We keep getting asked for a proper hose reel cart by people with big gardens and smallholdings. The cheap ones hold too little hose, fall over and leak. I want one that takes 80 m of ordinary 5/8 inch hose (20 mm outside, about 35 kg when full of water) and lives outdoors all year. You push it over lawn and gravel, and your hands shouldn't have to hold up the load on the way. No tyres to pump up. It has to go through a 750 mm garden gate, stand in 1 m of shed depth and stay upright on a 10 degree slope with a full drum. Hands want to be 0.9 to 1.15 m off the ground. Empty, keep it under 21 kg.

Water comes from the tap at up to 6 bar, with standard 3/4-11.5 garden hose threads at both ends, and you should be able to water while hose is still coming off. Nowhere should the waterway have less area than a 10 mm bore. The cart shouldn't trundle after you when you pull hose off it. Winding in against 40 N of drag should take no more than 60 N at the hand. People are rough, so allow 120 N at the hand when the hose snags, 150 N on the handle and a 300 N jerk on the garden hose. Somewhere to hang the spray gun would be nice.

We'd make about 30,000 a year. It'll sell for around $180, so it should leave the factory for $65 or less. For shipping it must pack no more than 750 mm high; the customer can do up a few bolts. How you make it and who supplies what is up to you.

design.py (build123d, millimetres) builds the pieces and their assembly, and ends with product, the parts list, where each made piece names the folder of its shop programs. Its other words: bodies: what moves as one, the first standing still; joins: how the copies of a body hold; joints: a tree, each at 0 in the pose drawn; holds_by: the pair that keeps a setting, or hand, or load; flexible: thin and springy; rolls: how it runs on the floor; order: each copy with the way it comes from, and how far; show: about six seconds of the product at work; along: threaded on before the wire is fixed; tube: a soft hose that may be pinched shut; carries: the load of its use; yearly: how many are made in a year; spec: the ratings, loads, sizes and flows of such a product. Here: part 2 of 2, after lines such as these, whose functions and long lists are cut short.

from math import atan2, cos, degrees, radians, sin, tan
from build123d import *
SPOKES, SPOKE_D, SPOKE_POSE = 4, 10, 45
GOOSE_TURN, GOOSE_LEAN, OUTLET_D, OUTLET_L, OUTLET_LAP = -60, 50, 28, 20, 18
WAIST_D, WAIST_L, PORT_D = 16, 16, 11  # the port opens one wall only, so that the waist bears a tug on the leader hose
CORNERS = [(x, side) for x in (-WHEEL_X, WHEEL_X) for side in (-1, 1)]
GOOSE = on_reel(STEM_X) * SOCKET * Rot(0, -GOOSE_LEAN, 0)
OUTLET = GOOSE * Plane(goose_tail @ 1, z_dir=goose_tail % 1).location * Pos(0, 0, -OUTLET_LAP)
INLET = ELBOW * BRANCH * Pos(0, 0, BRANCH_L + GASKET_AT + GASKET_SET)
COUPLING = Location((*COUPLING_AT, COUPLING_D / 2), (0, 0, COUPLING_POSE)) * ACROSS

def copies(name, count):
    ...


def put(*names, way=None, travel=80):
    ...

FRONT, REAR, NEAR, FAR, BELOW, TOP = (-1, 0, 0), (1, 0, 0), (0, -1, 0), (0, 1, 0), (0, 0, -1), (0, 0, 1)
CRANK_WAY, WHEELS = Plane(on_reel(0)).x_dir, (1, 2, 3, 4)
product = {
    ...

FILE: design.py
    "order": [
        put("Base frame-1"), put(*copies("Spigot", 2), way=TOP), put("Cross tube-1", way=TOP, travel=200),
        put(*copies("Axle sleeve", 4), way=BELOW), put(*copies("Axle", 2), way=FAR, travel=700),
        *[step for i, (x, side) in zip(WHEELS, CORNERS) for step in (
            put(f"Inner washer-{i}", way=(0, side, 0), travel=130), put(f"Wheel hub-{i}", f"Tyre-{i}", way=(0, side, 0), travel=130),
            *[put(name, way=(0, side, 0), travel=130) for name in (f"Wheel washer-{i}", f"Wheel nut-{i}")])],
        put(*copies("Axle screw", 4), way=BELOW),
        {"group": "stem", "steps": [put("Swivel stem-1"), put("Gooseneck-1", way=Plane(GOOSE).y_dir), put("Outlet-1", way=Plane(OUTLET).z_dir), put("Screw plug-1", way=FRONT)]},
        *[{"group": f"bearing {i}", "steps": [put(f"Bearing block-{i}"), put(f"Spacer-{2 * i - 1}", f"Spacer-{2 * i}", way=BELOW)]} for i in (1, 2)],
        {"group": "drum", "steps": [
            put("Drum axle-1"), put("End cap-1", way=FRONT), put("Barrel-1", way=REAR, travel=500), put("End cap-2", way=REAR),
            put(*copies("Spoke", 2 * SPOKES)[:SPOKES], way=FRONT), put(*copies("Spoke", 2 * SPOKES)[SPOKES:], way=REAR),
            put("Flange ring-1", way=FRONT), put("Flange ring-2", way=REAR),
            *[put(name, way=FRONT, travel=110) for name in ("Stub shaft-1", "Drag washer-1", "Drag spring-1", "@bearing 1")],
            *[put(name, way=REAR, travel=110) for name in ("@stem", "@bearing 2", "O-ring-1", "Small O-ring-1", "Elbow-1", "Small shim-1", "Circlip-1")]]},
        put("@drum", way=TOP, travel=400), put(*copies("Wide washer", 4), way=TOP), put(*copies("Bearing bolt", 4), way=TOP),
        put(*copies("Wide washer", 8)[4:], way=BELOW), put(*copies("Lock nut", 6)[2:], way=BELOW),
        {"group": "leader", "steps": [put("Leader hose-1", "Black ferrule-1", "Brass ferrule-1", *copies("Hose tail", 2), "Inlet nut-1", "Coupling nut-1"),
                                      put("Hose washer-1", way=-Plane(INLET).z_dir), put("Hose washer-2", way=-Plane(COUPLING).z_dir)]},
        put("@leader", way=Plane(INLET).z_dir, travel=12),
        {"group": "crank", "steps": [put("Crank arm-1"), put("Crank hub-1", way=REAR), put("Grip-1", way=FRONT), put("Grip pin-1", way=FRONT, travel=150), put("Grip nut-1", way=REAR)]},
        put("@crank", way=FRONT), put("Washer-1", way=-CRANK_WAY), put("Crank bolt-1", way=-CRANK_WAY), put("Crank nut-1", way=CRANK_WAY),
        {"group": "handle", "steps": [put("Handle-1"), put("Hanger-1", way=REAR)]},
        put("@handle", way=TOP), put("Cross bolt-1", way=NEAR), put("Cross bolt-2", way=FAR), put("Lock nut-1", way=FAR), put("Lock nut-2", way=NEAR),
    ],
    "show": [{"move": {"roll": -300}, "seconds": 1.5}, {"move": {"wind": 1080, "grip": -1080}, "seconds": 3.5, "steady": True}, {"move": {"roll": 0}, "seconds": 1.5}],
    "carries": [{"on": ["Barrel-1"], "newtons": 390}],
    "spec": {
        "mates": [[name, "1.0625-11.5 NH"] for name in ("Outlet-1", "Elbow-1", "Coupling nut-1")],  # the 3/4 in garden hose thread
        "loads": [{"in": "Elbow-1", "bar": 7}, {"joint": "wind", "newtons": 150}, {"on": "Handle-1", "newtons": 200, "way": BELOW}],
        "flows": [{"of": "water", "bar": 7, "in": list((COUPLING * Pos(0, 0, 12)).position), "out": list((OUTLET * Pos(0, 0, OUTLET_L - 12)).position), "bore": PORT_D}],
    },
}
